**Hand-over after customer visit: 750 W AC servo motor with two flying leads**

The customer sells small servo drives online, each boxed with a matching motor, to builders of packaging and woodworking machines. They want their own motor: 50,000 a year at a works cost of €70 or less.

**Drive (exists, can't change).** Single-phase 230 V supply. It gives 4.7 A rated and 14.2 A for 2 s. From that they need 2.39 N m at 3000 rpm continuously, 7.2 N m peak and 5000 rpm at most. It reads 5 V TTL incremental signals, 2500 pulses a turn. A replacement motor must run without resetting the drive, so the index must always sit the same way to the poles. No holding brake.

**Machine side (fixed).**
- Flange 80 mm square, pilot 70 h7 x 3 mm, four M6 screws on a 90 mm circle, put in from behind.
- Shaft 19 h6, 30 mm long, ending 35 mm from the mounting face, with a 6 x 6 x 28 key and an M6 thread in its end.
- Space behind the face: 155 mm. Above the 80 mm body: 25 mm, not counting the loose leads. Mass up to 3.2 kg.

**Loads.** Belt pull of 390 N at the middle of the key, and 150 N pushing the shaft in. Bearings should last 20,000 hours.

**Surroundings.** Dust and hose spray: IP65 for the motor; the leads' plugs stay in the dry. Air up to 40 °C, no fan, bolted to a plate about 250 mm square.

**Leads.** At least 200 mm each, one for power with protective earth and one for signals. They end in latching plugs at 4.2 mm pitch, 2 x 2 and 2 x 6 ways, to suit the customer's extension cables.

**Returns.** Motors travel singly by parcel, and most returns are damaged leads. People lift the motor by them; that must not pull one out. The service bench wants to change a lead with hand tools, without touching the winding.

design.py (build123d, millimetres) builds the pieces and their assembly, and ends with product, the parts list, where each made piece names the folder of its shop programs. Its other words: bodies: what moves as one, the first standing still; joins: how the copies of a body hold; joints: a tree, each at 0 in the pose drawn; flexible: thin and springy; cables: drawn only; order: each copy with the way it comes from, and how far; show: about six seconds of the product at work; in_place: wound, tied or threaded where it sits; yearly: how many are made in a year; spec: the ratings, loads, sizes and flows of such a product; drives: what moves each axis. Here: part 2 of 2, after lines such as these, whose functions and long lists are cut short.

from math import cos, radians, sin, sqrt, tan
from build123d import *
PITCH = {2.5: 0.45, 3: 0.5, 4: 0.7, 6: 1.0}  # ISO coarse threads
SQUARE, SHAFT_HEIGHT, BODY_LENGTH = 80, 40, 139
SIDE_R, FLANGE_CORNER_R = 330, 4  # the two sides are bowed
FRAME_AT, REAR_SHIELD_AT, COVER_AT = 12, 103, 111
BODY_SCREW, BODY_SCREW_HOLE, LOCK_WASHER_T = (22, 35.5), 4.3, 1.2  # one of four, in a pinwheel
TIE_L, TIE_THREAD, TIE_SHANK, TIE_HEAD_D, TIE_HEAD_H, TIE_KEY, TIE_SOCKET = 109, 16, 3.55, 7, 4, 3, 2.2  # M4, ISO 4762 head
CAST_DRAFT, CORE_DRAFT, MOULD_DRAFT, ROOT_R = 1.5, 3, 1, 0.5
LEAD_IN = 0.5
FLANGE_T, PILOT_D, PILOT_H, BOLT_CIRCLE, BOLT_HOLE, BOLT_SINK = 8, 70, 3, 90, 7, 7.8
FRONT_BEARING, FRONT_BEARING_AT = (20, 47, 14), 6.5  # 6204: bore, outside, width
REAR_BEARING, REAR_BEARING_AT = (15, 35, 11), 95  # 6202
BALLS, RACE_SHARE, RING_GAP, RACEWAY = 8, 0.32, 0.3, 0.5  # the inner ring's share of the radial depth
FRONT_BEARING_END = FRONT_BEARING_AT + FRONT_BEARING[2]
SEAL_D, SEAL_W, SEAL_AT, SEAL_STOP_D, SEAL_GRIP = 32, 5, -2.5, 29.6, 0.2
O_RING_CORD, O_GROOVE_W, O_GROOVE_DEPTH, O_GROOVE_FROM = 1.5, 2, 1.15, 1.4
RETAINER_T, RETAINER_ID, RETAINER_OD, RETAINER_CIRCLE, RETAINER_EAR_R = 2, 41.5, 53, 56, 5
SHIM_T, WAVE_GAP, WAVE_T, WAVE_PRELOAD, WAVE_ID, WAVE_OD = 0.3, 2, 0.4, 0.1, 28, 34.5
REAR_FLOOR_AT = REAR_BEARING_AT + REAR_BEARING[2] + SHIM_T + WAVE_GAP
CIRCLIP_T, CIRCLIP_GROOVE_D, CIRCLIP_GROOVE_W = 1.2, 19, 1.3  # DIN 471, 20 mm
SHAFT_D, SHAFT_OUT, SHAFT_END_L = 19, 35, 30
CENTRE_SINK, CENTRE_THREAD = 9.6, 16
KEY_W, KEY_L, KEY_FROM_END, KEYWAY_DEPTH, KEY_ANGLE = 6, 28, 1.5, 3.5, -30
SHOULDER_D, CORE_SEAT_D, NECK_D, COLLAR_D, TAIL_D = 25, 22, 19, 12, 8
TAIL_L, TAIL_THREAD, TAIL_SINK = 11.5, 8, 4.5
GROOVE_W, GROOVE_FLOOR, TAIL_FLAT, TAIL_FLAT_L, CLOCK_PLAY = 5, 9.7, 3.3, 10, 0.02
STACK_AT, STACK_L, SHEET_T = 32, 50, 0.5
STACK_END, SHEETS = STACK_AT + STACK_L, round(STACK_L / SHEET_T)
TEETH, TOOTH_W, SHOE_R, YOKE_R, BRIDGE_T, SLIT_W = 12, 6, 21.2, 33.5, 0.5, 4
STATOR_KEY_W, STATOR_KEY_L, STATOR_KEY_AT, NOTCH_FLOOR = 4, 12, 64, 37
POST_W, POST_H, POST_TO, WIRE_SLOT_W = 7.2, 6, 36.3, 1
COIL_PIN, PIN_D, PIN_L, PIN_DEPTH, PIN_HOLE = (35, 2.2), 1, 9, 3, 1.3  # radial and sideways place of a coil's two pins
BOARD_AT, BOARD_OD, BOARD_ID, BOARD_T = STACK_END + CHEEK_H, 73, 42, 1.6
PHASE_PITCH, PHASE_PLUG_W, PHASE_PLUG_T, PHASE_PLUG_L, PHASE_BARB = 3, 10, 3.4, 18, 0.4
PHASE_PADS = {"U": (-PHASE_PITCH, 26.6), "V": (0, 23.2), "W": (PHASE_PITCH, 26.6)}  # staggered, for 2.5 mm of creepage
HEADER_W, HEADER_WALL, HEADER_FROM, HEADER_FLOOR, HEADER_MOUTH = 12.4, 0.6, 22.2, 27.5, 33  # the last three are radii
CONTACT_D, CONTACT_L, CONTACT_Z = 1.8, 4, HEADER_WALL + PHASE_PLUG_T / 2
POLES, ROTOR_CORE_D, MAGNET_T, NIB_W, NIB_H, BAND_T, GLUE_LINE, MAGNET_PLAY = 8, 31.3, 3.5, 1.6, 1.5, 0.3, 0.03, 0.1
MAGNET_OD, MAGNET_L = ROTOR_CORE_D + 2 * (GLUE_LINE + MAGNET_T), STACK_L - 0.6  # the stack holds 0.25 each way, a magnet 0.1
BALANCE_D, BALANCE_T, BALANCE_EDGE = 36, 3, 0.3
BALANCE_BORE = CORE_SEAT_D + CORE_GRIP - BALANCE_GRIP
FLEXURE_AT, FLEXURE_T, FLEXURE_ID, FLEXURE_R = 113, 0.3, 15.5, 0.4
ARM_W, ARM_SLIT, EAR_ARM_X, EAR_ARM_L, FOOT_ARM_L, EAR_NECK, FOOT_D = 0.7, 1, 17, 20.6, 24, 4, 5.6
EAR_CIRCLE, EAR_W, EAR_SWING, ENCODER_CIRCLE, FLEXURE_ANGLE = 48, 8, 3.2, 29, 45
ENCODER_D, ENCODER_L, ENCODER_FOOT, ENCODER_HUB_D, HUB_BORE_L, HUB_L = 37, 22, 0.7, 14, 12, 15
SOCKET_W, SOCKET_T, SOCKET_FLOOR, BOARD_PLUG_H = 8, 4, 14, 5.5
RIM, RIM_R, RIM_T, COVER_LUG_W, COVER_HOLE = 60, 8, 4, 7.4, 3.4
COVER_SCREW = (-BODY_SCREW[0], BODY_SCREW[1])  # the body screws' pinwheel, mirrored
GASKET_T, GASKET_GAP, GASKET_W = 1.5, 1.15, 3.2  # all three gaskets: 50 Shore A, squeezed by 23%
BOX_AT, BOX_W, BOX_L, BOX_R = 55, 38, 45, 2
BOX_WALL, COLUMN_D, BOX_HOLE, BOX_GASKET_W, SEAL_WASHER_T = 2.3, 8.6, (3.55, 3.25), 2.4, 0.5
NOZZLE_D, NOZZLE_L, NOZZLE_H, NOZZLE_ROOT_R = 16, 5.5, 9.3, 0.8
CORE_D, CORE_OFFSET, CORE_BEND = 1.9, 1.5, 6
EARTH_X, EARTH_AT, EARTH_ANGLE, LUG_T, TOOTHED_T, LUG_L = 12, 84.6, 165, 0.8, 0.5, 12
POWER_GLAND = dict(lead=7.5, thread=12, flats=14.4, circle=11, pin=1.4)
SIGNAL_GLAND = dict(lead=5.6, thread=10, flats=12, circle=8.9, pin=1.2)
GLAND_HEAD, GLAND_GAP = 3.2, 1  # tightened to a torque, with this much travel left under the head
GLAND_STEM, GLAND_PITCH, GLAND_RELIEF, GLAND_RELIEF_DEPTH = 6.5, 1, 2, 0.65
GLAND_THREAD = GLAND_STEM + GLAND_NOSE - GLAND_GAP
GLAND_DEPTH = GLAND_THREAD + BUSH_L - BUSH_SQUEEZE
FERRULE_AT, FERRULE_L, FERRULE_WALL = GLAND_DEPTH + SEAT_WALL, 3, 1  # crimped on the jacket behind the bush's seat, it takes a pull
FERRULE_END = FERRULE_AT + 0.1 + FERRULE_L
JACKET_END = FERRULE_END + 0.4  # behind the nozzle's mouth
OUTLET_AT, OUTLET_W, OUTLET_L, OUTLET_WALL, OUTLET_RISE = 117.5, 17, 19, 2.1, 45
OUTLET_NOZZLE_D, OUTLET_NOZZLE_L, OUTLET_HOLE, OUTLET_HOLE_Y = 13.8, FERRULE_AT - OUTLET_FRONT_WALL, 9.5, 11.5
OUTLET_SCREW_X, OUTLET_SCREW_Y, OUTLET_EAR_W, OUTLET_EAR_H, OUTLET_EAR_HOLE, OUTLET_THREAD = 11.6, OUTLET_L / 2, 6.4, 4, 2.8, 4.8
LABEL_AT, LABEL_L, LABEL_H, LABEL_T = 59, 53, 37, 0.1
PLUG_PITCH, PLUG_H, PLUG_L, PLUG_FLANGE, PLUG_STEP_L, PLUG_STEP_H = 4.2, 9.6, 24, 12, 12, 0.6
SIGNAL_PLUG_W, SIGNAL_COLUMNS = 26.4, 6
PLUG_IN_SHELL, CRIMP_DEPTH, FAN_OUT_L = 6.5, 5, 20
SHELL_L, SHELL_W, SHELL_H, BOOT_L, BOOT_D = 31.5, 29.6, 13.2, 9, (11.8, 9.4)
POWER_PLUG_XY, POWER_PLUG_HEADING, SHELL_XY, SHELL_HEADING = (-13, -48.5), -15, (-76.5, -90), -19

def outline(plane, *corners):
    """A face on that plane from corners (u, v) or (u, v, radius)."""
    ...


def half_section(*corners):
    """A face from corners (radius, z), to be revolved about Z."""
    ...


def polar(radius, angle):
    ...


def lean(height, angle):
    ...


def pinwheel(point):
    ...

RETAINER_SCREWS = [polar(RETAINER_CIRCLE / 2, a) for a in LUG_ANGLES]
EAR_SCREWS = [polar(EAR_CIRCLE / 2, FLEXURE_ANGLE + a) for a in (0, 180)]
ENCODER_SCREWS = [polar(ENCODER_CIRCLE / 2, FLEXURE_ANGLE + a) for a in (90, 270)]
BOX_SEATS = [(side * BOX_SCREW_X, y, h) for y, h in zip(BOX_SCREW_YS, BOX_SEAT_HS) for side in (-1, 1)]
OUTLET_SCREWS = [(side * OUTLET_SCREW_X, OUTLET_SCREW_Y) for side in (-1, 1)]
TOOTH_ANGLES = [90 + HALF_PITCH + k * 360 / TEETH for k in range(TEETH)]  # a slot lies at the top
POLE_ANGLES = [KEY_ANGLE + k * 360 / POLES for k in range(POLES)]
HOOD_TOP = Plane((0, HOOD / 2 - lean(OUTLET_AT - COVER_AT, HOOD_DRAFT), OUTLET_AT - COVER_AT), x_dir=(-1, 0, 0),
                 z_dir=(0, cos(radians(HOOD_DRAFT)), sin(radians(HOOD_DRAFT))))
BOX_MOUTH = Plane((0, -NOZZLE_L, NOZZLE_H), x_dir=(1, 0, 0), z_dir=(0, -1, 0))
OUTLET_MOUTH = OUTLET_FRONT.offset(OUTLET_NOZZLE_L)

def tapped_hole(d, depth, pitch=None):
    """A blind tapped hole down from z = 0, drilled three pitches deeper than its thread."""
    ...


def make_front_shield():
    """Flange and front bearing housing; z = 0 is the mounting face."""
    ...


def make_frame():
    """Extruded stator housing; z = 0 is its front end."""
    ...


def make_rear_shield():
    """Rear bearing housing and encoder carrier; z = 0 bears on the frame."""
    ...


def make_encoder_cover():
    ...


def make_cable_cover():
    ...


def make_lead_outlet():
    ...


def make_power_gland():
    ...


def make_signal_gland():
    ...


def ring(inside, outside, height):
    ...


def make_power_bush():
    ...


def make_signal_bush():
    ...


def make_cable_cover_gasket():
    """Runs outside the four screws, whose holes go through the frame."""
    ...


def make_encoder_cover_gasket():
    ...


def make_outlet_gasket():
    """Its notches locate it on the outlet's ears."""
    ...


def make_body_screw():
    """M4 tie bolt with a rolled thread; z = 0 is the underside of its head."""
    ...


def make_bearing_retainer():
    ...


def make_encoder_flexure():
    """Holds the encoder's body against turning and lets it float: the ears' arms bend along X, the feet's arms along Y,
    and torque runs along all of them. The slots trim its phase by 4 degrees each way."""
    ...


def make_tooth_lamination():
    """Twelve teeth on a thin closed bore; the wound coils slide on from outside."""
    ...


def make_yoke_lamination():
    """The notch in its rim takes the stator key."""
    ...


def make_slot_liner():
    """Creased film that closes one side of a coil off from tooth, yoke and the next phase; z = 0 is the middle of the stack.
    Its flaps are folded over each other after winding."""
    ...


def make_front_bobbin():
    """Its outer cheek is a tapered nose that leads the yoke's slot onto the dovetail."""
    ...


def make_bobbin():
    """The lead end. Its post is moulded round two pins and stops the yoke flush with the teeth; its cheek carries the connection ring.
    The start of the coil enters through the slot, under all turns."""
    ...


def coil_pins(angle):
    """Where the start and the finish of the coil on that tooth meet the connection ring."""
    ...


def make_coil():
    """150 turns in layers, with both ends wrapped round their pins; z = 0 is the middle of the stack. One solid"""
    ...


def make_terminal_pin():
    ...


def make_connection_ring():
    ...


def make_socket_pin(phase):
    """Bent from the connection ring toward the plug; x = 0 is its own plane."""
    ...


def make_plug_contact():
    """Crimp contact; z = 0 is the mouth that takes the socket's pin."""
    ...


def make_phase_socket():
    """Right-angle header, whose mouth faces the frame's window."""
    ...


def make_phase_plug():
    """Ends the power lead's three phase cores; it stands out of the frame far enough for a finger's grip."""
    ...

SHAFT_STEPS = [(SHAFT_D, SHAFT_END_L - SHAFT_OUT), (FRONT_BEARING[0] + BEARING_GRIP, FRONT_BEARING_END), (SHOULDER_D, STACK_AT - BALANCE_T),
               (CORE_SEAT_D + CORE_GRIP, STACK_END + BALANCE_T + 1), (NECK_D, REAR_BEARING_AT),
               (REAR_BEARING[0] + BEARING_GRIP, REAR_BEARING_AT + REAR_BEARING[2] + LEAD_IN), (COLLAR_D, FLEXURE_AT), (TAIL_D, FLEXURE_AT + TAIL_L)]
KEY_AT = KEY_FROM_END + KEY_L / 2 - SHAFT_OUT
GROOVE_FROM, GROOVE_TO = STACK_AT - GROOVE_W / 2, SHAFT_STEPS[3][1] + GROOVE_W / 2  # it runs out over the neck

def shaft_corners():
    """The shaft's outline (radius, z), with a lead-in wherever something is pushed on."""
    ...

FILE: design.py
def make_shaft():
    """z = 0 lies in the mounting face; keyway, groove and flat face +X."""
    tail = SHAFT_STEPS[-1][1]
    with BuildPart() as shaft:
        revolve(half_section((0, -SHAFT_OUT), *shaft_corners(), (0, tail)))
        with Locations((0, 0, FRONT_BEARING_AT - CIRCLIP_GROOVE_W)):
            add(ring(CIRCLIP_GROOVE_D, SHOULDER_D, CIRCLIP_GROOVE_W), mode=Mode.SUBTRACT)
        with BuildSketch(Plane((SHAFT_D / 2 - KEYWAY_DEPTH, 0, KEY_AT), x_dir=(0, 0, 1), z_dir=(1, 0, 0))):
            SlotOverall(KEY_L, KEY_W)
        extrude(amount=KEY_W, mode=Mode.SUBTRACT)
        with BuildSketch(Plane((GROOVE_FLOOR, 0, (GROOVE_FROM + GROOVE_TO) / 2), x_dir=(0, 0, 1), z_dir=(1, 0, 0))):
            SlotOverall(GROOVE_TO - GROOVE_FROM, GROOVE_W)
        extrude(amount=GROOVE_W, mode=Mode.SUBTRACT)
        with Locations((TAIL_FLAT, 0, tail)):
            Box(TAIL_D, TAIL_D, TAIL_FLAT_L, align=(Align.MIN, Align.CENTER, Align.MAX), mode=Mode.SUBTRACT)
        with Locations(Plane((0, 0, -SHAFT_OUT), z_dir=(0, 0, -1))):
            add(tapped_hole(6, CENTRE_THREAD), mode=Mode.SUBTRACT)
            CounterSinkHole(5 / 2, CENTRE_SINK / 2, 5, 60)
        with Locations((0, 0, tail)):
            add(tapped_hole(3, TAIL_THREAD), mode=Mode.SUBTRACT)
            CounterSinkHole(2.5 / 2, TAIL_SINK / 2, 3, 60)
    return shaft.part


def make_rotor_lamination():
    """The nibs space the magnets and take their torque. The tab in the bore lines the sheets up, and runs in the shaft's groove."""
    with BuildPart() as sheet:
        with BuildSketch():
            Circle(ROTOR_CORE_D / 2)
            with PolarLocations(ROTOR_CORE_D / 2, POLES, 180 / POLES):
                RectangleRounded(2 * NIB_H, NIB_W, 0.3)
            Circle(CORE_SEAT_D / 2, mode=Mode.SUBTRACT)
            with Locations((GROOVE_FLOOR + 0.1, 0)):
                RectangleRounded(2 * NIB_H, GROOVE_W - 2 * CLOCK_PLAY, 0.3, align=(Align.MIN, Align.CENTER))
        extrude(amount=SHEET_T)
    return sheet.part


def make_magnet():
    inside, reach = ROTOR_CORE_D / 2 + GLUE_LINE, MAGNET_OD
    apex = (NIB_W / 2 + MAGNET_PLAY) / sin(radians(180 / POLES))
    width = lean(reach, 180 / POLES)
    with BuildPart() as magnet:
        with BuildSketch():
            Circle(MAGNET_OD / 2)
            Circle(inside, mode=Mode.SUBTRACT)
            Polygon((apex, 0), (apex + reach, -width), (apex + reach, width), align=None, mode=Mode.INTERSECT)
        extrude(amount=MAGNET_L)
    return magnet.part


def make_magnet_band():
    return ring(MAGNET_OD, MAGNET_OD + 2 * BAND_T, MAGNET_L)


def make_balance_ring():
    bore, rim, edge = BALANCE_BORE / 2, BALANCE_D / 2, BALANCE_EDGE
    with BuildPart() as disc:
        revolve(half_section((bore, 0), (rim, 0), (rim, BALANCE_T - edge), (rim - edge, BALANCE_T), (bore + LEAD_IN, BALANCE_T), (bore, BALANCE_T - LEAD_IN)))
    return disc.part


# ---------------------------------------------------------------- plugs and label

def make_back_shell():
    """Grip and strain relief of the encoder plug; its mouth is x = 0, and the lead leaves along -X."""
    with BuildPart() as shell:
        with BuildSketch():
            with Locations((-SHELL_L / 2, 0)):
                RectangleRounded(SHELL_L, SHELL_W, 1.2)
        extrude(amount=SHELL_H / 2, both=True, taper=MOULD_DRAFT)
        fillet(shell.edges().group_by(Axis.Z)[0] + shell.edges().group_by(Axis.Z)[-1], 0.7)
        # ribbed boot
        boot = [(1 - SHELL_L, 0), (1 - SHELL_L, BOOT_D[0] / 2)]
        for k in range(3):
            x, r = -SHELL_L - 2.5 - 2.2 * k, (BOOT_D[0] + (BOOT_D[1] - BOOT_D[0]) * (k + 1) / 4) / 2
            boot += [(x, r), (x - 0.1, r - 0.7), (x - 1.1, r - 0.7), (x - 1.2, r - 0.1)]
        revolve(outline(Plane.XY, *boot, (-SHELL_L - BOOT_L, BOOT_D[1] / 2), (-SHELL_L - BOOT_L - 0.1, 0)), Axis.X)
        # grip grooves and a sunken field, on both faces
        for side in (-1, 1):
            face = Plane((0, 0, side * SHELL_H / 2), x_dir=(1, 0, 0), z_dir=(0, 0, side))
            with BuildSketch(face):
                with Locations((-22, 0)):
                    with GridLocations(3.6, 0, 4, 1):
                        SlotOverall(23, 1.4, rotation=90)
            extrude(amount=-0.7, mode=Mode.SUBTRACT)
            with BuildSketch(face):
                with Locations((-8.5, 0)):
                    RectangleRounded(7, 23, 1)
            extrude(amount=-0.3, mode=Mode.SUBTRACT)
            with BuildSketch(face):  # two dimples in the second groove
                with Locations((-23.8, 0)):
                    with GridLocations(0, 16, 1, 2):
                        Circle(1.1)
            extrude(amount=-1, mode=Mode.SUBTRACT)
        add(shell_room(), mode=Mode.SUBTRACT)
    return shell.part


def shell_room():
    """Seat for the plug, room for the fanned-out wires, and the lead's way through the boot."""
    with BuildPart() as room:
        with BuildSketch(Plane.YZ.offset(-PLUG_IN_SHELL)):
            Rectangle(SIGNAL_PLUG_W + 0.2, PLUG_H + 0.2)
        extrude(amount=PLUG_IN_SHELL, taper=-MOULD_DRAFT / 2)
        with BuildSketch(Plane.YZ.offset(-PLUG_IN_SHELL)):
            RectangleRounded(SIGNAL_PLUG_W - 0.6, PLUG_H - 0.6, 1)
        extrude(amount=PLUG_IN_SHELL + 2.2 - SHELL_L, taper=MOULD_DRAFT / 2)
        with BuildSketch(Plane.YZ.offset(-SHELL_L - BOOT_L - 0.1)):
            Circle(SIGNAL_GLAND["lead"] / 2 + 0.05)
        extrude(amount=BOOT_L + 3, taper=-MOULD_DRAFT / 2)
    return room.part


def plug_ways(columns):
    return [((k - (columns - 1) / 2) * PLUG_PITCH, row * PLUG_PITCH / 2) for k in range(columns) for row in (-1, 1)]


def plug_housing(columns, width):
    """Two rows of shrouded pins; the mating face is x = 0, and the wires leave along -X."""
    with BuildPart() as plug:
        Box(PLUG_L, width, PLUG_H, align=(Align.MAX, Align.CENTER, Align.CENTER))
        fillet(plug.edges().filter_by(Axis.X), 0.4)
        for x, size, depth in ((0, 3.5, -10), (-PLUG_L, 3.2, CRIMP_DEPTH)):
            with BuildSketch(Plane.YZ.offset(x)):
                with Locations(*plug_ways(columns)):
                    Rectangle(size, size)
                    if x == 0:
                        Rectangle(1.1, 1.1, mode=Mode.SUBTRACT)
            extrude(amount=depth, mode=Mode.SUBTRACT)
    return plug.part


def catch(plane):
    """The ramp that the mating plug's latch rides over; it keys the plug as well."""
    with BuildPart() as ramp:
        extrude(outline(plane, (-1.5, PLUG_H / 2), (-4, PLUG_H / 2 + 1.3), (-5, PLUG_H / 2 + 1.3), (-5, PLUG_H / 2)), 1.7, both=True)
    return ramp.part


def make_signal_plug():
    with BuildPart() as plug:
        add(plug_housing(SIGNAL_COLUMNS, SIGNAL_PLUG_W))
        add(catch(Plane.XZ))
    return plug.part


def make_power_plug():
    with BuildPart() as plug:
        add(plug_housing(2, PLUG_H))
        add(catch(Plane.XY))
        with BuildSketch(Plane.YZ.offset(-PLUG_L)):  # panel stops
            with GridLocations(PLUG_H - 1.6, PLUG_FLANGE - 1.4, 2, 2):
                Rectangle(1.6, 1.4)
        extrude(amount=1.8)
        with Locations((-PLUG_L, 0, -PLUG_H / 2 - PLUG_STEP_H)):  # step under the crimp chambers
            Box(PLUG_STEP_L, PLUG_H - 0.4, 2 * PLUG_STEP_H, align=(Align.MIN, Align.CENTER, Align.MIN))
    return plug.part


def make_label():
    """Follows the frame's bowed side; z = 0 is its middle."""
    with BuildPart() as label:
        with Locations((SIDE_R - SQUARE / 2, 0, -LABEL_L / 2)):
            add(ring(2 * SIDE_R, 2 * (SIDE_R + LABEL_T), LABEL_L))
        with BuildSketch(Plane.YZ):
            RectangleRounded(LABEL_H, LABEL_L, 1)
        extrude(amount=-SQUARE, mode=Mode.INTERSECT)
    return label.part


# ---------------------------------------------------------------- standard parts

def make_cap_screw(d, length):
    """ISO 4762."""
    head, key = {3: (5.5, 2.5), 4: (7, 3)}[d]
    with BuildPart() as screw:
        revolve(half_section((0, -length), (0.38 * d, -length), (d / 2, 0.12 * d - length), (d / 2, 0), (head / 2, 0), (head / 2, 0.9 * d), (0.45 * head, d), (0, d)))
        with BuildSketch(Plane.XY.offset(d)):
            RegularPolygon(key / 2, 6, major_radius=False)
        extrude(amount=-0.55 * d, mode=Mode.SUBTRACT)
    return screw.part


def make_button_screw(d, length):
    """ISO 7380."""
    head, high, key = {2.5: (4.7, 1.4, 1.5), 3: (5.7, 1.65, 2)}[d]
    with BuildPart() as screw:
        revolve(half_section((0, -length), (0.38 * d, -length), (d / 2, 0.12 * d - length), (d / 2, 0), (head / 2, 0), (head / 2, 0.15 * high),
                             (0.4 * head, 0.65 * high, 1), (0.22 * head, high), (0, high)))
        with BuildSketch(Plane.XY.offset(high)):
            RegularPolygon(key / 2, 6, major_radius=False)
        extrude(amount=-0.65 * high, mode=Mode.SUBTRACT)
    return screw.part


def make_pan_screw(d, length):
    """ISO 7045."""
    head, high = {2.5: (5, 2.1), 3: (5.6, 2.4), 4: (8, 3.1)}[d]
    with BuildPart() as screw:
        revolve(half_section((0, -length), (0.38 * d, -length), (d / 2, 0.12 * d - length), (d / 2, 0), (head / 2, 0), (head / 2, high, 0.55 * high), (0, high)))
        with BuildSketch(Plane.XY.offset(high)):
            Rectangle(0.5 * head, 0.12 * head)
            Rectangle(0.12 * head, 0.5 * head)
        extrude(amount=-0.6 * high, mode=Mode.SUBTRACT)
    return screw.part


def make_bearing_rings(bore, outside, width):
    """Inner ring with its raceway; outer ring and balls as one."""
    r0, r1, depth = bore / 2, outside / 2, (outside - bore) / 2
    land, pitch = r0 + RACE_SHARE * depth, (r0 + r1) / 2
    ball = pitch - land + RACEWAY
    with BuildPart() as inner:
        add(ring(bore, 2 * land, width))
        with Locations((0, 0, width / 2)):
            Torus(pitch, ball + 0.02, mode=Mode.SUBTRACT)
    with BuildPart() as outer:
        add(ring(2 * (land + RING_GAP), outside, width))
        chamfer(outer.edges().filter_by(GeomType.CIRCLE).group_by(SortBy.RADIUS)[-1], 0.3)
        with Locations((0, 0, width / 2)):
            with PolarLocations(pitch, BALLS, 180 / BALLS):
                Sphere(ball)
    return inner.part, outer.part


def make_o_ring(bore):
    with BuildPart() as o_ring:
        Torus((bore + O_RING_CORD) / 2, O_RING_CORD / 2)
    return o_ring.part


def make_shaft_seal():
    """DIN 3760 AS: cased back outward, dust lip, and a sprung lip that presses on the shaft."""
    shaft, case = FRONT_BEARING[0] / 2, (SEAL_D + SEAL_GRIP) / 2
    with BuildPart() as seal:
        revolve(half_section((shaft + 0.1, 0), (shaft + 1.2, 0.6), (shaft + 2.6, 0.6), (shaft + 3, 0), (case, 0, 0.4), (case, SEAL_W - 0.5), (case - 0.3, SEAL_W),
                             (case - 1.3, SEAL_W), (case - 1.3, 1.7), (shaft + 1.6, 1.7), (shaft + 1.6, 2.9), (shaft + 2.2, 3.2), (shaft + 2.2, 4.4),
                             (shaft + 0.6, 4.4), (shaft - 0.2, 3.6), (shaft + 0.6, 1.8)))
    return seal.part


def make_circlip():
    with BuildPart() as clip:
        with BuildSketch():
            with Locations((0, 0.5)):
                Circle(CIRCLIP_GROOVE_D / 2 + 2.1)
            with Locations((0, -CIRCLIP_GROOVE_D / 2 - 1.5)):
                RectangleRounded(9.5, 5, 2)
                Rectangle(1.5, 8, mode=Mode.SUBTRACT)
                with Locations((-2.7, -0.2), (2.7, -0.2)):
                    Circle(1, mode=Mode.SUBTRACT)
            Circle(CIRCLIP_GROOVE_D / 2, mode=Mode.SUBTRACT)
        extrude(amount=CIRCLIP_T)
    return clip.part


def make_wave_washer():
    """Three waves, at their fitted height and drawn a little into the shim and the seat's floor."""
    rise = (WAVE_GAP - WAVE_T) / 2
    rims = [Edge.make_spline([Vector(*polar(d / 2, a), rise + (rise + WAVE_PRELOAD) * cos(radians(3 * a))) for a in range(0, 360, 15)], periodic=True)
            for d in (WAVE_ID, WAVE_OD)]
    with BuildPart() as washer:
        add(Solid.extrude(Face.make_surface_from_curves(*rims), (0, 0, WAVE_T)))
    return washer.part


def make_key(width, length):
    """DIN 6885 A, tight in a P9 keyway."""
    with BuildPart() as key:
        with BuildSketch(Plane((0, 0, 0), x_dir=(0, 0, 1), z_dir=(1, 0, 0))):
            SlotOverall(length, width + 0.02)
        extrude(amount=width)
        chamfer(key.edges().filter_by(Plane.YZ), width / 20)
    return key.part


def make_earth_lug():
    with BuildPart() as lug:
        with BuildSketch():
            Circle(4)
            Rectangle(LUG_L, 3, align=(Align.MIN, Align.CENTER))
            Circle(4.3 / 2, mode=Mode.SUBTRACT)
        extrude(amount=LUG_T)
        with BuildSketch(Plane((LUG_L, 0, 1.8), z_dir=(-1, 0, 0))):  # crimp barrel
            Circle(1.7)
            Circle(0.95, mode=Mode.SUBTRACT)
        extrude(amount=5)
    return lug.part


def make_ferrule(gland):
    """As crimped on its lead."""
    return ring(gland["lead"], gland["lead"] + 2 * FERRULE_WALL, FERRULE_L)


def make_lock_washer():
    """DIN 7980, pressed flat."""
    with BuildPart() as washer:
        add(ring(4.1, 7, LOCK_WASHER_T))
        Box(7, 0.4, 3 * LOCK_WASHER_T, align=(Align.MIN, Align.CENTER, Align.CENTER), mode=Mode.SUBTRACT)
    return washer.part


def make_toothed_washer():
    with BuildPart() as washer:
        add(ring(4.3, 8, TOOTHED_T))
        with PolarLocations(4, 8):
            Box(2, 0.9, 3 * TOOTHED_T, mode=Mode.SUBTRACT)
    return washer.part


SOCKET_AT = OUTLET_AT + OUTLET_HOLE_Y


def make_encoder_body():
    """z = 0 is the face of its two feet."""
    with BuildPart() as body:
        with Locations((0, 0, ENCODER_FOOT)):
            add(ring(ENCODER_HUB_D + 0.1, ENCODER_D, ENCODER_L))
        chamfer(body.edges().group_by(Axis.Z)[-1], 0.6)
        with BuildSketch():
            with Locations(*ENCODER_SCREWS):
                Circle(FOOT_D / 2)
        extrude(amount=ENCODER_FOOT)
        with Locations(*ENCODER_SCREWS):
            Hole(2.5 / 2, 5)
        with Locations((0, SOCKET_FLOOR, SOCKET_AT - FLEXURE_AT - FLEXURE_T)):  # keyed socket
            Box(SOCKET_W, 2 * BOARD_PLUG_H, SOCKET_T, align=(Align.CENTER, Align.MIN, Align.CENTER), mode=Mode.SUBTRACT)
            Box(1.6, 2 * BOARD_PLUG_H, SOCKET_T / 2 + 0.8, align=(Align.CENTER, Align.MIN, Align.MIN), mode=Mode.SUBTRACT)
    return body.part


def make_encoder_hub():
    """Its D bore lines the index and the U V W tracks up with the shaft's flat."""
    with BuildPart() as hub:
        revolve(half_section((TAIL_D / 2 + 0.3, 0), (ENCODER_HUB_D / 2, 0), (ENCODER_HUB_D / 2, HUB_L), (COVER_HOLE / 2, HUB_L),
                             (COVER_HOLE / 2, HUB_BORE_L), (TAIL_D / 2 + 0.01, HUB_BORE_L), (TAIL_D / 2 + 0.01, 0.3)))
        with BuildSketch(Plane.XY.offset(HUB_BORE_L)):
            Circle(TAIL_D / 2 + 1)
            split(bisect_by=Plane.YZ.offset(TAIL_FLAT + CLOCK_PLAY))
        extrude(amount=-TAIL_FLAT_L)
    return hub.part


def make_encoder_plug():
    with BuildPart() as plug:
        Box(SOCKET_W + 0.02, BOARD_PLUG_H, SOCKET_T + 0.02, align=(Align.CENTER, Align.MIN, Align.CENTER))
        Box(1.5, BOARD_PLUG_H, SOCKET_T / 2 + 0.7, align=(Align.CENTER, Align.MIN, Align.MIN))
    return plug.part


# ---------------------------------------------------------------- assembly

MOTOR = Location(Plane((0, 0, SHAFT_HEIGHT), x_dir=(-1, 0, 0), z_dir=(0, 1, 0)))


def at(station, xy=(0, 0), angle=0):
    """A place on the motor, that far behind the mounting face and turned about its axis."""
    return MOTOR * Rot(0, 0, angle) * Pos(*xy, station)


FRAME_TOP = SHAFT_HEIGHT + SQUARE / 2
POWER_Z = FRAME_TOP + NOZZLE_H
STACK_MIDDLE = STACK_AT + STACK_L / 2
SHEET_STATIONS = [STACK_AT + k * SHEET_T for k in range(SHEETS)]
# The yoke's sheets are stacked with their notches a slot apart; only those under the key lie in line, and form its pocket
YOKE_ANGLES = [0 if abs(y + SHEET_T / 2 - STATOR_KEY_AT) < STATOR_KEY_L / 2 + SHEET_T else (1 + k % (TEETH - 1)) * 360 / TEETH for k, y in enumerate(SHEET_STATIONS)]
HEADER = at(BOARD_AT + BOARD_T)
BOX = Pos(0, BOX_AT, FRAME_TOP)
OUTLET = at(COVER_AT) * Location(HOOD_TOP)
POWER_MOUTH, SIGNAL_MOUTH = BOX * Location(BOX_MOUTH), OUTLET * Location(OUTLET_MOUTH)
EARTH = Pos(EARTH_X, EARTH_AT, FRAME_TOP) * Rot(0, 0, EARTH_ANGLE)
POWER_PLUG = Pos(*POWER_PLUG_XY, PLUG_FLANGE / 2) * Rot(0, 0, POWER_PLUG_HEADING)
SHELL = Pos(*SHELL_XY, SHELL_H / 2) * Rot(0, 0, SHELL_HEADING)

if __name__ == "__main__":
    front_inner, front_outer = make_bearing_rings(*FRONT_BEARING)
    rear_inner, rear_outer = make_bearing_rings(*REAR_BEARING)
    tooth_sheet, yoke_sheet, rotor_sheet = make_tooth_lamination(), make_yoke_lamination(), make_rotor_lamination()
    bobbin, front_bobbin, liner, coil, terminal_pin = make_bobbin(), make_front_bobbin(), make_slot_liner(), make_coil(), make_terminal_pin()
    magnet, balance_ring = make_magnet(), make_balance_ring()
    body_screw, lock_washer, cover_screw = make_body_screw(), make_lock_washer(), make_cap_screw(3, 10)
    retainer_screw, ear_screw, encoder_screw = make_button_screw(3, 8), make_button_screw(3, 5), make_button_screw(2.5, 4)
    long_box_screw, short_box_screw, outlet_screw = make_pan_screw(3, 18), make_pan_screw(3, 16), make_pan_screw(2.5, 8)
    sealing_washer = ring(3, 6, SEAL_WASHER_T)
    assembly = Compound(children=[
        at(0) * make_front_shield(),  # Front shield-1
        at(FRAME_AT) * make_frame(),  # Frame-1
        at(REAR_SHIELD_AT) * make_rear_shield(),  # Rear shield-1
        at(FRAME_AT + O_GROOVE_FROM + O_GROOVE_W / 2) * make_o_ring(73.5),  # Front O-ring-1
        at(REAR_SHIELD_AT - O_GROOVE_FROM - O_GROOVE_W / 2) * make_o_ring(72.5),  # Rear O-ring-1
        *[at(COVER_AT, xy) * lock_washer for xy in pinwheel(BODY_SCREW)],  # Lock washer
        *[at(COVER_AT + LOCK_WASHER_T, xy) * body_screw for xy in pinwheel(BODY_SCREW)],  # Body screw
        at(LABEL_AT) * make_label(),  # Label-1
        *[at(y, angle=a) * yoke_sheet for y, a in zip(SHEET_STATIONS, YOKE_ANGLES)],  # Yoke lamination
        *[at(y) * tooth_sheet for y in SHEET_STATIONS],  # Tooth lamination
        at(STATOR_KEY_AT, (NOTCH_FLOOR, 0), 90) * make_key(STATOR_KEY_W, STATOR_KEY_L),  # Stator key-1
        *[at(STACK_END, angle=a) * bobbin for a in TOOTH_ANGLES],  # Bobbin
        *[at(STACK_AT, angle=a) * Rot(180, 0, 0) * front_bobbin for a in TOOTH_ANGLES],  # Front bobbin
        *[at(STACK_MIDDLE, angle=a) * Rot(flip, 0, 0) * liner for a in TOOTH_ANGLES for flip in (0, 180)],  # Slot liner
        *[at(STACK_MIDDLE, angle=a) * coil for a in TOOTH_ANGLES],  # Coil
        *[at(STACK_END + POST_H - PIN_DEPTH, xy) * terminal_pin for a in TOOTH_ANGLES for xy in coil_pins(a)],  # Terminal pin
        at(BOARD_AT) * make_connection_ring(),  # Connection ring-1
        HEADER * make_phase_socket(),  # Phase socket-1
        *[HEADER * Pos(PHASE_PADS[phase][0], 0) * make_socket_pin(phase) for phase in "UW"],  # Socket pin
        HEADER * make_socket_pin("V"),  # Socket middle pin-1
        HEADER * make_phase_plug(),  # Phase plug-1
        *[HEADER * Pos(x, HEADER_FLOOR, CONTACT_Z) * Rot(-90, 0, 0) * make_plug_contact() for x, _ in PHASE_PADS.values()],  # Plug contact
        at(0, angle=KEY_ANGLE) * make_shaft(),  # Shaft-1
        at(KEY_AT, (SHAFT_D / 2 - KEYWAY_DEPTH, 0), KEY_ANGLE) * make_key(KEY_W, KEY_L),  # Key-1
        *[at(y, angle=KEY_ANGLE) * rotor_sheet for y in SHEET_STATIONS],  # Rotor lamination
        *[at(STACK_AT, angle=a) * magnet for a in POLE_ANGLES],  # Magnet
        at(STACK_AT) * make_magnet_band(),  # Magnet band-1
        at(STACK_AT) * Rot(180, 0, 0) * balance_ring,  # Balance ring-1
        at(STACK_END + BALANCE_T) * Rot(180, 0, 0) * balance_ring,  # Balance ring-2
        at(FRONT_BEARING_AT) * front_inner,  # Front bearing inner ring-1
        at(FRONT_BEARING_AT) * front_outer,  # Front bearing outer ring-1
        at(FRONT_BEARING_AT - CIRCLIP_T) * make_circlip(),  # Circlip-1
        at(FRONT_BEARING_END) * make_bearing_retainer(),  # Bearing retainer-1
        *[at(FRONT_BEARING_END + RETAINER_T, xy) * retainer_screw for xy in RETAINER_SCREWS],  # Retainer screw
        at(SEAL_AT) * make_shaft_seal(),  # Shaft seal-1
        at(REAR_BEARING_AT) * rear_inner,  # Rear bearing inner ring-1
        at(REAR_BEARING_AT) * rear_outer,  # Rear bearing outer ring-1
        at(REAR_FLOOR_AT - WAVE_GAP - SHIM_T) * ring(WAVE_ID, WAVE_OD + 0.3, SHIM_T),  # Shim-1
        at(REAR_FLOOR_AT - WAVE_GAP) * make_wave_washer(),  # Wave washer-1
        at(FLEXURE_AT, angle=KEY_ANGLE) * make_encoder_hub(),  # Encoder hub-1
        at(FLEXURE_AT + FLEXURE_T) * make_encoder_body(),  # Encoder body-1
        at(FLEXURE_AT + HUB_L) * cover_screw,  # Hub screw-1
        at(FLEXURE_AT, angle=FLEXURE_ANGLE) * make_encoder_flexure(),  # Encoder flexure-1
        *[at(FLEXURE_AT, xy) * Rot(180, 0, 0) * encoder_screw for xy in ENCODER_SCREWS],  # Encoder screw
        *[at(FLEXURE_AT + FLEXURE_T, xy) * ear_screw for xy in EAR_SCREWS],  # Flexure screw
        at(SOCKET_AT, (0, SOCKET_FLOOR)) * make_encoder_plug(),  # Encoder plug-1
        at(COVER_AT - (GASKET_T - GASKET_GAP) / 2) * make_encoder_cover_gasket(),  # Encoder cover gasket-1
        at(COVER_AT) * make_encoder_cover(),  # Encoder cover-1
        *[at(COVER_AT + RIM_T, xy) * cover_screw for xy in pinwheel(COVER_SCREW)],  # Cover screw
        OUTLET * Pos(0, 0, (GASKET_GAP - GASKET_T) / 2) * make_outlet_gasket(),  # Outlet gasket-1
        OUTLET * make_lead_outlet(),  # Lead outlet-1
        *[OUTLET * Pos(*xy, OUTLET_EAR_H) * outlet_screw for xy in OUTLET_SCREWS],  # Outlet screw
        SIGNAL_MOUTH * Pos(0, 0, -GLAND_DEPTH) * make_signal_bush(),  # Signal bush-1
        SIGNAL_MOUTH * Pos(0, 0, GLAND_GAP) * make_signal_gland(),  # Signal gland-1
        SIGNAL_MOUTH * Pos(0, 0, -FERRULE_END) * make_ferrule(SIGNAL_GLAND),  # Signal ferrule-1
        EARTH * make_toothed_washer(),  # Toothed washer-1
        EARTH * Pos(0, 0, TOOTHED_T) * make_earth_lug(),  # Earth lug-1
        EARTH * Pos(0, 0, TOOTHED_T + LUG_T) * make_pan_screw(4, 5),  # Earth screw-1

        BOX * Pos(0, 0, (GASKET_GAP - GASKET_T) / 2) * make_cable_cover_gasket(),  # Cable cover gasket-1
        BOX * make_cable_cover(),  # Cable cover-1
        *[BOX * Pos(*seat) * sealing_washer for seat in BOX_SEATS],  # Sealing washer
        *[BOX * Pos(x, y, h + SEAL_WASHER_T) * long_box_screw for x, y, h in BOX_SEATS[:2]],  # Cable cover screw
        *[BOX * Pos(x, y, h + SEAL_WASHER_T) * short_box_screw for x, y, h in BOX_SEATS[2:]],  # Cable cover rear screw
        POWER_MOUTH * Pos(0, 0, -GLAND_DEPTH) * make_power_bush(),  # Power bush-1
        POWER_MOUTH * Pos(0, 0, GLAND_GAP) * make_power_gland(),  # Power gland-1
        POWER_MOUTH * Pos(0, 0, -FERRULE_END) * make_ferrule(POWER_GLAND),  # Power ferrule-1
        POWER_PLUG * make_power_plug(),  # Power plug-1
        SHELL * make_back_shell(),  # Back shell-1
        SHELL * Pos(PLUG_L - PLUG_IN_SHELL, 0, 0) * make_signal_plug(),  # Signal plug-1
    ])


# ---------------------------------------------------------------- product

def copies(name, count):
    return [f"{name}-{k + 1}" for k in range(count)]


def point(place, *xyz):
    return [round(v, 2) for v in (place * Pos(*xyz)).position]


def heading(place, *xyz):
    return [round(v, 3) for v in (Location((0, 0, 0), place.orientation) * Pos(*xyz)).position]


def cable(d, colour, *way):
    return {"d": d, "finish": f"{colour} plastic", "through": [["stator", *stop] for stop in way]}


def made(name, material, finish, **more):
    return {name: {"folder": name.lower().replace(" ", "_"), "material": material, "finish": finish, **more}}


def thread(male, d, pitch, start, length):
    """A thread that runs from that place along its -Z."""
    return {"male": male, "d": d, "pitch": pitch, "from": point(start, 0, 0, 0), "to": point(start, 0, 0, -length)}


def put(names, way, travel):
    return {"put": [names] if isinstance(names, str) else names, "from": way, "travel": travel}


def stack(names):
    return [{"put": names[:1]}, *[put(name, REAR, 5) for name in names[1:]]]


FRONT, REAR, UP, DOWN = [0, -1, 0], [0, 1, 0], [0, 0, 1], [0, 0, -1]
PAINT, BLACK, WHITE, RUBBER, EARTH_COLOUR = "#55585a paint", "#36383b plastic", "#eceef2 plastic", "black rubber", "#b5c920"
YOKES, STARS, CORE = (copies(name, SHEETS) for name in ("Yoke lamination", "Tooth lamination", "Rotor lamination"))
BOBBINS, FRONT_BOBBINS, COILS = (copies(name, TEETH) for name in ("Bobbin", "Front bobbin", "Coil"))
LINERS, PINS, MAGNETS = copies("Slot liner", 2 * TEETH), copies("Terminal pin", 2 * TEETH), copies("Magnet", POLES)
ENCODER = "hollow-shaft incremental encoder, 2500 pulses, A B Z with U V W at start-up, TTL, 5 V 100 mA, 300 kHz, for 120 C, 37 x 22, D bore 8 indexed to its flat"
SOCKET_PINS, CONTACTS = [*copies("Socket pin", 2), "Socket middle pin-1"], copies("Plug contact", len(PHASE_PADS))
PHASE_SOCKET = "keyed right-angle board header with tinned pins, 3 ways, 3.0 pitch, 600 V, 12.5 A, PA46 V0 for 130 C"
PHASE_PLUG = "keyed latching plug with tinned crimp contacts, 3 ways, 3.0 pitch, 600 V, 12.5 A, PA46 V0 for 130 C"
CORES_FROM = point(POWER_MOUTH, 0, 0, -JACKET_END)[1]


def phase_core(phase, colour, x, z):
    """From the jacket's end over the frame, and down into its crimp contact in the phase plug."""
    mouth, contact = (point(HEADER, PHASE_PADS[phase][0], HEADER_FLOOR + PHASE_PLUG_L - depth, CONTACT_Z) for depth in (0, CRIMP_DEPTH))
    return cable(CORE_D, colour, ([x, CORES_FROM, POWER_Z + z], REAR), ([mouth[0], mouth[1] - CORE_BEND, mouth[2] + CORE_BEND], REAR), (mouth, DOWN), (contact, DOWN))


def earth_core():
    """It lies in a loop with three times the phases' slack, so that it is the last to go taut."""
    barrel, toward = point(EARTH, LUG_L, 0, TOOTHED_T + 1.8), heading(EARTH, -1, 0, 0)
    return cable(CORE_D, EARTH_COLOUR, ([-CORE_OFFSET, CORES_FROM, POWER_Z - CORE_OFFSET], REAR), ([-6.5, 75, 86], [-10, 5, -2]),
                 ([-13, 82, 84], [0, 10, -2]), ([-6, 88.6, barrel[2]], [1, 0, 0]), (barrel, toward), (point(EARTH, LUG_L - 4, 0, TOOTHED_T + 1.8), toward))


def wound_bobbin(k):
    """Built on the winder's mandrel. The liners' flaps are folded shut and the wraps are soldered before it comes off."""
    across = [heading(at(0, angle=TOOTH_ANGLES[k]), 0, side, 0) for side in (1, -1)]
    return {"group": f"wound bobbin {k + 1}", "steps": [
        {"put": [BOBBINS[k]]}, put(PINS[2 * k:2 * k + 2], REAR, 5), *[put(name, way, 5) for name, way in zip(LINERS[2 * k:2 * k + 2], across)],
        put(FRONT_BOBBINS[k], FRONT, 5), {"put": [COILS[k]], "in_place": "wound"}]}


def power_core(colour, y, z):
    """From inside the jacket to its crimp contact."""
    return cable(CORE_D, colour, *[(point(POWER_PLUG, x - PLUG_L, y, z), heading(POWER_PLUG, 1, 0, 0)) for x in (-1, CRIMP_DEPTH)])


def signal_core(y, z):
    """From the jacket's end in the back shell to its crimp contact."""
    places = ((-FAN_OUT_L, y / 5.2, z / 3), (-1, y, z), (CRIMP_DEPTH, y, z))
    return cable(0.8, "grey", *[(point(SHELL, x - PLUG_IN_SHELL, *across), heading(SHELL, 1, 0, 0)) for x, *across in places])


product = {
    "name": "AC servo motor, 750 W, 80 mm flange",
    "yearly": 50000,
    "pieces": {
        **made("Front shield", "aluminium A380", "aluminium", threads=[thread(False, 4, PITCH[4], Pos(*xy, FRAME_AT), FRAME_AT) for xy in pinwheel(BODY_SCREW)]),
        **made("Frame", "aluminium 6063-T6", PAINT),
        **made("Rear shield", "aluminium A380", PAINT),
        **made("Encoder cover", "aluminium A380", PAINT),
        **made("Cable cover", "PA6-GF30 V0", BLACK, threads=[thread(False, POWER_GLAND["thread"], GLAND_PITCH, Location(BOX_MOUTH), GLAND_THREAD)]),
        **made("Lead outlet", "PA6-GF30 V0", BLACK, threads=[thread(False, SIGNAL_GLAND["thread"], GLAND_PITCH, Location(OUTLET_MOUTH), GLAND_THREAD)]),
        **made("Power gland", "PA6-GF30 V0", BLACK, threads=[thread(True, POWER_GLAND["thread"], GLAND_PITCH, Pos(0, 0, -GLAND_RELIEF), GLAND_STEM - GLAND_RELIEF)]),
        **made("Signal gland", "PA6-GF30 V0", BLACK, threads=[thread(True, SIGNAL_GLAND["thread"], GLAND_PITCH, Pos(0, 0, -GLAND_RELIEF), GLAND_STEM - GLAND_RELIEF)]),
        **made("Power bush", "rubber NBR", RUBBER),
        **made("Signal bush", "rubber NBR", RUBBER),
        **made("Cable cover gasket", "rubber NBR", RUBBER),
        **made("Encoder cover gasket", "rubber NBR", RUBBER),
        **made("Outlet gasket", "rubber NBR", RUBBER),
        **made("Back shell", "PVC", "#232325 plastic"),
        **made("Yoke lamination", "electrical steel M400-50A", "steel"),
        **made("Tooth lamination", "electrical steel M400-50A", "steel"),
        **made("Rotor lamination", "electrical steel M400-50A", "steel"),
        **made("Bobbin", "PBT-GF30 V0", "#e6dfc8 plastic"),
        **made("Front bobbin", "PBT-GF30 V0", "#e6dfc8 plastic"),
        **made("Slot liner", "PET", WHITE),
        **made("Connection ring", "FR4", "green plastic"),
        **made("Shaft", "steel C45", "steel"),
        **made("Balance ring", "aluminium 6061-T6", "aluminium"),
        **made("Body screw", "bolt steel 23MnB4", "blackened steel", threads=[thread(True, 4, PITCH[4], Pos(0, 0, TIE_THREAD - TIE_L), TIE_THREAD)]),
        **made("Bearing retainer", "structural steel S355", "zinc steel"),
        **made("Encoder flexure", "stainless spring steel 301", "stainless steel", flexible=True),
        "Coil": {"bought": "enamelled copper wire 0.425 mm, grade 2, class 155, solderable, 150 turns, 2.5 ohm", "material": "copper", "finish": "copper", "grams": 27},
        "Terminal pin": {"bought": "tinned brass terminal pin 1 x 9, knurled at its foot", "material": "brass", "finish": "zinc steel"},
        "Phase socket": {"bought": PHASE_SOCKET, "material": "nylon PA46 V0", "finish": BLACK},
        "Socket pin": {"bought": PHASE_SOCKET, "material": "brass", "finish": "zinc steel"},
        "Socket middle pin": {"bought": PHASE_SOCKET, "material": "brass", "finish": "zinc steel"},
        "Phase plug": {"bought": PHASE_PLUG, "material": "nylon PA46 V0", "finish": BLACK},
        "Plug contact": {"bought": PHASE_PLUG, "material": "brass", "finish": "zinc steel"},
        "Magnet": {"bought": "NdFeB N45SH arc magnet, 3.5 x 49.4, nickel plated", "material": "NdFeB", "finish": "chrome", "grams": 15.3},
        "Magnet band": {"bought": "glass-fibre banding tape, epoxy prepreg, 0.3 mm", "material": "glass fibre", "finish": "#c9b458 plastic", "grams": 3},
        # Both bearings are greased for life and shielded (2Z, C3)
        "Front bearing inner ring": {"bought": "BEARING 6204"},
        "Front bearing outer ring": {"bought": "BEARING 6204"},
        "Rear bearing inner ring": {"bought": "BEARING 6202"},
        "Rear bearing outer ring": {"bought": "BEARING 6202"},
        "Circlip": {"bought": "circlip DIN 471 20 x 1.2", "material": "spring steel", "finish": "blackened steel", "flexible": True},
        "Shim": {"bought": "bearing shim 28 x 34.8 x 0.3", "material": "spring steel", "finish": "steel"},
        "Wave washer": {"bought": "wave washer 28 x 34.5 x 0.4 for a 6202 bearing, 3.2 high when free, 70 N at 2", "material": "spring steel", "finish": "blackened steel", "flexible": True},
        "Shaft seal": {"bought": "radial shaft seal DIN 3760 AS 20 x 32 x 5 NBR", "material": "rubber NBR", "finish": RUBBER, "grams": 5},
        "Front O-ring": {"bought": "ORING 73.5x1.5"},
        "Rear O-ring": {"bought": "ORING 72.5x1.5"},
        "Key": {"bought": "parallel key DIN 6885 A 6 x 6 x 28", "material": "steel C45", "finish": "steel"},
        "Stator key": {"bought": "parallel key DIN 6885 A 4 x 4 x 12", "material": "steel C45", "finish": "steel"},
        "Encoder body": {"bought": ENCODER, "material": "aluminium", "finish": "#2c2d30 plastic", "grams": 35,
                         "threads": [{"male": False, "d": 2.5, "pitch": PITCH[2.5], "from": [*xy, 0], "to": [*xy, 5]} for xy in ENCODER_SCREWS]},
        "Encoder hub": {"bought": ENCODER, "material": "brass", "finish": "brass", "grams": 10},
        "Encoder plug": {"bought": "keyed crimp plug, 2 x 6 ways, 1.25 pitch, 1 A, PA46 V0 for 130 C", "material": "nylon PA46 V0", "finish": WHITE, "grams": 0.4},
        "Power plug": {"bought": "latching crimp plug, 2 x 2 ways, 4.2 pitch, 600 V, with 13 A high-current pins", "material": "PA6", "finish": WHITE, "grams": 3},
        "Signal plug": {"bought": "latching crimp plug, 2 x 6 ways, 4.2 pitch, with pins", "material": "PA6", "finish": WHITE, "grams": 7},
        "Earth lug": {"bought": "crimp ring terminal DIN 46234 4-1", "material": "copper", "finish": "zinc steel"},
        "Power ferrule": {"bought": "crimp ferrule for a 7.5 mm jacket, 3 long", "material": "copper", "finish": "zinc steel"},
        "Signal ferrule": {"bought": "crimp ferrule for a 5.6 mm jacket, 3 long", "material": "copper", "finish": "zinc steel"},
        "Sealing washer": {"bought": "nylon sealing washer 3 x 6 x 0.5", "material": "PA6", "finish": BLACK},
        "Toothed washer": {"bought": "toothed lock washer DIN 6797 A 4.3", "material": "spring steel", "finish": "zinc steel"},
        "Lock washer": {"bought": "spring lock washer DIN 7980 4", "material": "spring steel", "finish": "blackened steel"},
        "Label": {"bought": "self-adhesive polyester rating label 53 x 37, with hot-surface sign ISO 7010 W017", "material": "PET", "finish": "white plastic"},
        # Every screw without a lock washer has a locking patch on its thread, which is not drawn
        "Cover screw": {"bought": "ISO4762 M3x10", "finish": "blackened steel"},
        "Hub screw": {"bought": "ISO4762 M3x10"},
        "Retainer screw": {"bought": "ISO7380 M3x8"},
        "Flexure screw": {"bought": "ISO7380 M3x5"},
        "Encoder screw": {"bought": "ISO7380 M2.5x4"},
        "Cable cover screw": {"bought": "ISO7045 M3x18", "finish": "blackened steel"},
        "Cable cover rear screw": {"bought": "ISO7045 M3x16", "finish": "blackened steel"},
        "Outlet screw": {"bought": "ISO7045 M2.5x8", "finish": "blackened steel"},
        "Earth screw": {"bought": "ISO7045 M4x5"},
    },
    "bodies": {
        "stator": ["Front shield-1", "Frame-1"],
        "rotor": ["Shaft-1", "Key-1", *CORE, *MAGNETS, "Magnet band-1", "Balance ring-1", "Balance ring-2", "Circlip-1",
                  "Front bearing inner ring-1", "Rear bearing inner ring-1", "Encoder hub-1", "Hub screw-1"],
    },
    "joins": [
        *[[a, b, "glue"] for sheets in (YOKES, STARS, CORE) for a, b in zip(sheets, sheets[1:])],  # bonding varnish
        *[[star, yoke, "glue"] for star, yoke in zip(STARS, YOKES)],  # epoxy in the dovetails
        *[[yoke, "Frame-1", "press"] for yoke in YOKES],  # shrunk in with the frame at 150 C
        ["Stator key-1", "Frame-1", "press"],
        *[[BOBBINS[k // 2], pin, "overmould"] for k, pin in enumerate(PINS)],
        *[[pin, other, "solder"] for k, pin in enumerate(PINS) for other in (COILS[k // 2], "Connection ring-1")],
        *[[pin, "Connection ring-1", "solder"] for pin in SOCKET_PINS],
        ["Phase plug-1", "Phase socket-1", "snap"],
        *[[liner, COILS[k // 2], "glue"] for k, liner in enumerate(LINERS)],
        *[[end, coil, "glue"] for ends in (BOBBINS, FRONT_BOBBINS) for end, coil in zip(ends, COILS)],
        *[[bobbin, STARS[-1], "glue"] for bobbin in BOBBINS],
        *[[name, "Shaft-1", "press"] for name in (*CORE, "Balance ring-1", "Balance ring-2", "Key-1", "Front bearing inner ring-1", "Rear bearing inner ring-1")],
        *[[magnet, CORE[SHEETS // 2], "glue"] for magnet in MAGNETS],  # bonded along the whole stack
        *[["Magnet band-1", magnet, "glue"] for magnet in MAGNETS],
        ["Circlip-1", "Shaft-1", "snap"],
        ["Shaft seal-1", "Front shield-1", "press"],
        ["Encoder plug-1", "Encoder body-1", "press"],  # held by its friction latch and contacts
        ["Signal plug-1", "Back shell-1", "glue"],  # potted with hot melt
        ["Label-1", "Frame-1", "glue"],
    ],
    "joints": [{"name": "shaft", "type": "hinge", "on": "stator", "moves": "rotor", "at": point(at(FRONT_BEARING_AT), 0, 0, 0), "axis": FRONT}],
    # 8 poles, four coils in parallel a phase, in star, 0.63 ohm: rated torque within 4.7 A and peak torque within 14.2 A; 5000 rpm at most.
    # Class B: at rated load on a 250 mm plate in air of 40 C, the winding reaches about 115 C
    "drives": [{"joint": "shaft", "by": ["Coil-1", "Magnet-1"], "rated": 2.39, "peak": 7.2, "speed": 30000, "brake": False}],
    # Power: U, V, W from the separate drive, 230 V class, 4.7 A rated and 14.2 A for 2 s, through the power plug and the orange lead
    #   (4 x 0.75 mm2), the phase plug and the connection ring to the twelve coils. Its fourth core earths the frame through the lug;
    #   bare joint faces and screws earth both shields and the encoder cover.
    # Signal: 5 V, 100 mA from the drive's encoder input, through the signal plug and the green lead (screened pairs, 0.14 mm2) to the
    #   encoder's socket; A, B and Z return on it as differential pairs. Inside the hood its cores are one bundle
    # Both leads have ETFE cores for 150 C in a PVC jacket for 105 C.
    # Power stage, fuses, overload model and safe torque-off are the drive's. There is no brake, fan or stop button on the motor.
    "cables": [
        cable(POWER_GLAND["lead"], "#f0793f", ([0, CORES_FROM, POWER_Z], FRONT), (point(POWER_MOUTH, 0, 0, GLAND_GAP + GLAND_HEAD), FRONT),
              ([-16, 20, 89], [-10, -9, 0]), ([-48, -1, 82], [-12, -5.5, -5]), ([-88, -14, 55], [-13, -4, -14]), ([-102, -22, 25], [2, -4, -12]),
              ([-80, -32, 7], [17, -5.5, -4]), (point(POWER_PLUG, -PLUG_L, 0, 0), heading(POWER_PLUG, 1, 0, 0))),
        *[power_core(colour, *way) for colour, way in zip(("red", "black", "blue", EARTH_COLOUR), pinwheel((CORE_OFFSET, CORE_OFFSET)))],
        phase_core("U", "red", CORE_OFFSET, -CORE_OFFSET),
        phase_core("V", "black", CORE_OFFSET, CORE_OFFSET),
        phase_core("W", "blue", -CORE_OFFSET, CORE_OFFSET),
        earth_core(),
        cable(SIGNAL_GLAND["lead"], "#62c673", (point(SIGNAL_MOUTH, 0, 0, -JACKET_END), heading(SIGNAL_MOUTH, 0, 0, 1)),
              (point(SIGNAL_MOUTH, 0, 0, GLAND_GAP + GLAND_HEAD), heading(SIGNAL_MOUTH, 0, 0, 1)),
              ([-9.5, 103, 99.5], [-10, -6, 5.8]), ([-33, 85, 103.2], [-11, -9.5, -1.3]), ([-76, 46, 95], [-21, -19, -6]),
              ([-140, -11, 68], [-19, -18, -13]), ([-168, -48, 35], [-4, -13, -15]), ([-153, -67, 13], [12, -5, -5]),
              (point(SHELL, -SHELL_L - BOOT_L, 0, 0), heading(SHELL, 1, 0, 0)), (point(SHELL, -PLUG_IN_SHELL - FAN_OUT_L, 0, 0), heading(SHELL, 1, 0, 0))),
        *[signal_core(*way) for way in plug_ways(SIGNAL_COLUMNS)],
        cable(2.8, "grey", (point(SIGNAL_MOUTH, 0, 0, -JACKET_END), heading(SIGNAL_MOUTH, 0, 0, -1)),
              (point(at(SOCKET_AT), 0, SOCKET_FLOOR + BOARD_PLUG_H, 0), DOWN)),
    ],
    "order": [
        {"group": "tooth stack", "steps": stack(STARS)},
        {"group": "yoke stack", "steps": stack(YOKES)},
        {"group": "rotor stack", "steps": stack(CORE)},
        *[wound_bobbin(k) for k in range(TEETH)],
        {"group": "ring with socket", "steps": [{"put": ["Connection ring-1"]}, put(["Phase socket-1", *SOCKET_PINS], REAR, 5)]},
        {"group": "wound stator", "steps": [
            {"put": ["@tooth stack"]},
            *[put(f"@wound bobbin {k + 1}", heading(MOTOR, *polar(1, a), 0), 16) for k, a in enumerate(TOOTH_ANGLES)],
            put("@yoke stack", FRONT, 60), put("@ring with socket", REAR, 10), put("Frame-1", REAR, 90), put("Stator key-1", UP, 8)]},
        {"group": "rotor", "steps": [
            {"put": ["Shaft-1"]},
            put("Balance ring-1", REAR, 100), put("@rotor stack", REAR, 100),
            *[put(name, heading(MOTOR, *polar(1, a), 0), 10) for name, a in zip(MAGNETS, POLE_ANGLES)],
            put("Balance ring-2", REAR, 50),
            {"put": ["Magnet band-1"], "in_place": "wound"},
            put(["Front bearing inner ring-1", "Front bearing outer ring-1"], FRONT, 60), put("Circlip-1", FRONT, 45),
            put(["Rear bearing inner ring-1", "Rear bearing outer ring-1"], REAR, 35)]},
        {"group": "rear end", "steps": [{"put": ["Rear shield-1"]}, put("Rear O-ring-1", FRONT, 10), put("Wave washer-1", FRONT, 20), put("Shim-1", FRONT, 20)]},
        {"group": "encoder", "steps": [{"put": ["Encoder body-1", "Encoder hub-1"]}, put("Encoder flexure-1", FRONT, 5), put(copies("Encoder screw", 2), FRONT, 8)]},
        {"group": "outlet", "steps": [{"put": ["Lead outlet-1"]}, *[put(name, heading(SIGNAL_MOUTH, 0, 0, 1), 15) for name in ("Signal bush-1", "Signal gland-1")]]},
        {"put": ["Front shield-1"]},
        put("Front O-ring-1", REAR, 10),
        put("@rotor", REAR, 60),
        put("Bearing retainer-1", REAR, 110),
        put(copies("Retainer screw", 3), REAR, 12),
        put("@wound stator", REAR, 120),
        put("@rear end", REAR, 35),
        put(copies("Lock washer", 4), REAR, 5),
        put(copies("Body screw", 4), REAR, 115),
        put("Shaft seal-1", FRONT, 40),
        put("@encoder", REAR, 20),
        put("Hub screw-1", REAR, 20),
        # Phasing: direct current holds the rotor on a pole, and the encoder's body is trimmed in its slots to the index before these are tightened
        put(copies("Flexure screw", 2), REAR, 30),
        # Each lead comes made up with its ferrule and inner plug. Its cover slides back along it while it is plugged in; the gland is tightened last
        put("Encoder plug-1", UP, 10),
        put("Encoder cover gasket-1", REAR, 30),
        put("Encoder cover-1", REAR, 30),
        put(copies("Cover screw", 4), REAR, 30),
        put("Outlet gasket-1", UP, 20),
        put("Signal ferrule-1", UP, 20),
        put("@outlet", UP, 20),
        put(copies("Outlet screw", 2), heading(OUTLET, 0, 0, 1), 20),
        put("Toothed washer-1", UP, 5),
        put("Earth lug-1", UP, 5),
        put("Earth screw-1", UP, 10),
        put(["Phase plug-1", *CONTACTS], UP, 15),
        put("Power ferrule-1", UP, 10),
        put("Cable cover gasket-1", UP, 10),
        put("Cable cover-1", UP, 10),
        put(copies("Sealing washer", 4), UP, 8),
        put(copies("Cable cover screw", 2) + copies("Cable cover rear screw", 2), UP, 25),
        put("Power bush-1", FRONT, 15),
        put("Power gland-1", FRONT, 10),
        put("Power plug-1", UP, 10),
        put("Back shell-1", UP, 10),
        put("Signal plug-1", heading(SHELL, 1, 0, 0), 10),
        put("Key-1", heading(at(0, angle=KEY_ANGLE), 1, 0, 0), 8),
        put("Label-1", [1, 0, 0], 5),
    ],
    "show": [{"move": {"shaft": 90}, "seconds": 0.8}, {"move": {"shaft": 270}, "seconds": 1}, {"move": {"shaft": -90}, "seconds": 1.4},
             {"move": {"shaft": 1080}, "seconds": 3, "steady": True}],
    "spec": {"grams": 2720, "volts": 230, "watts": 750, "ip": 65, "mates": [["Front shield-1", f"PCD {BOLT_CIRCLE}"]],
             "loads": [{"joint": "shaft", "newton_metres": 7.2}, {"on": "Shaft-1", "newtons": 390, "way": [0, 0, -1], "at": point(at(KEY_AT), 0, 0, 0)},
                       {"on": "Shaft-1", "newtons": 150, "way": REAR, "at": point(at(-SHAFT_OUT), 0, 0, 0)}]},
}
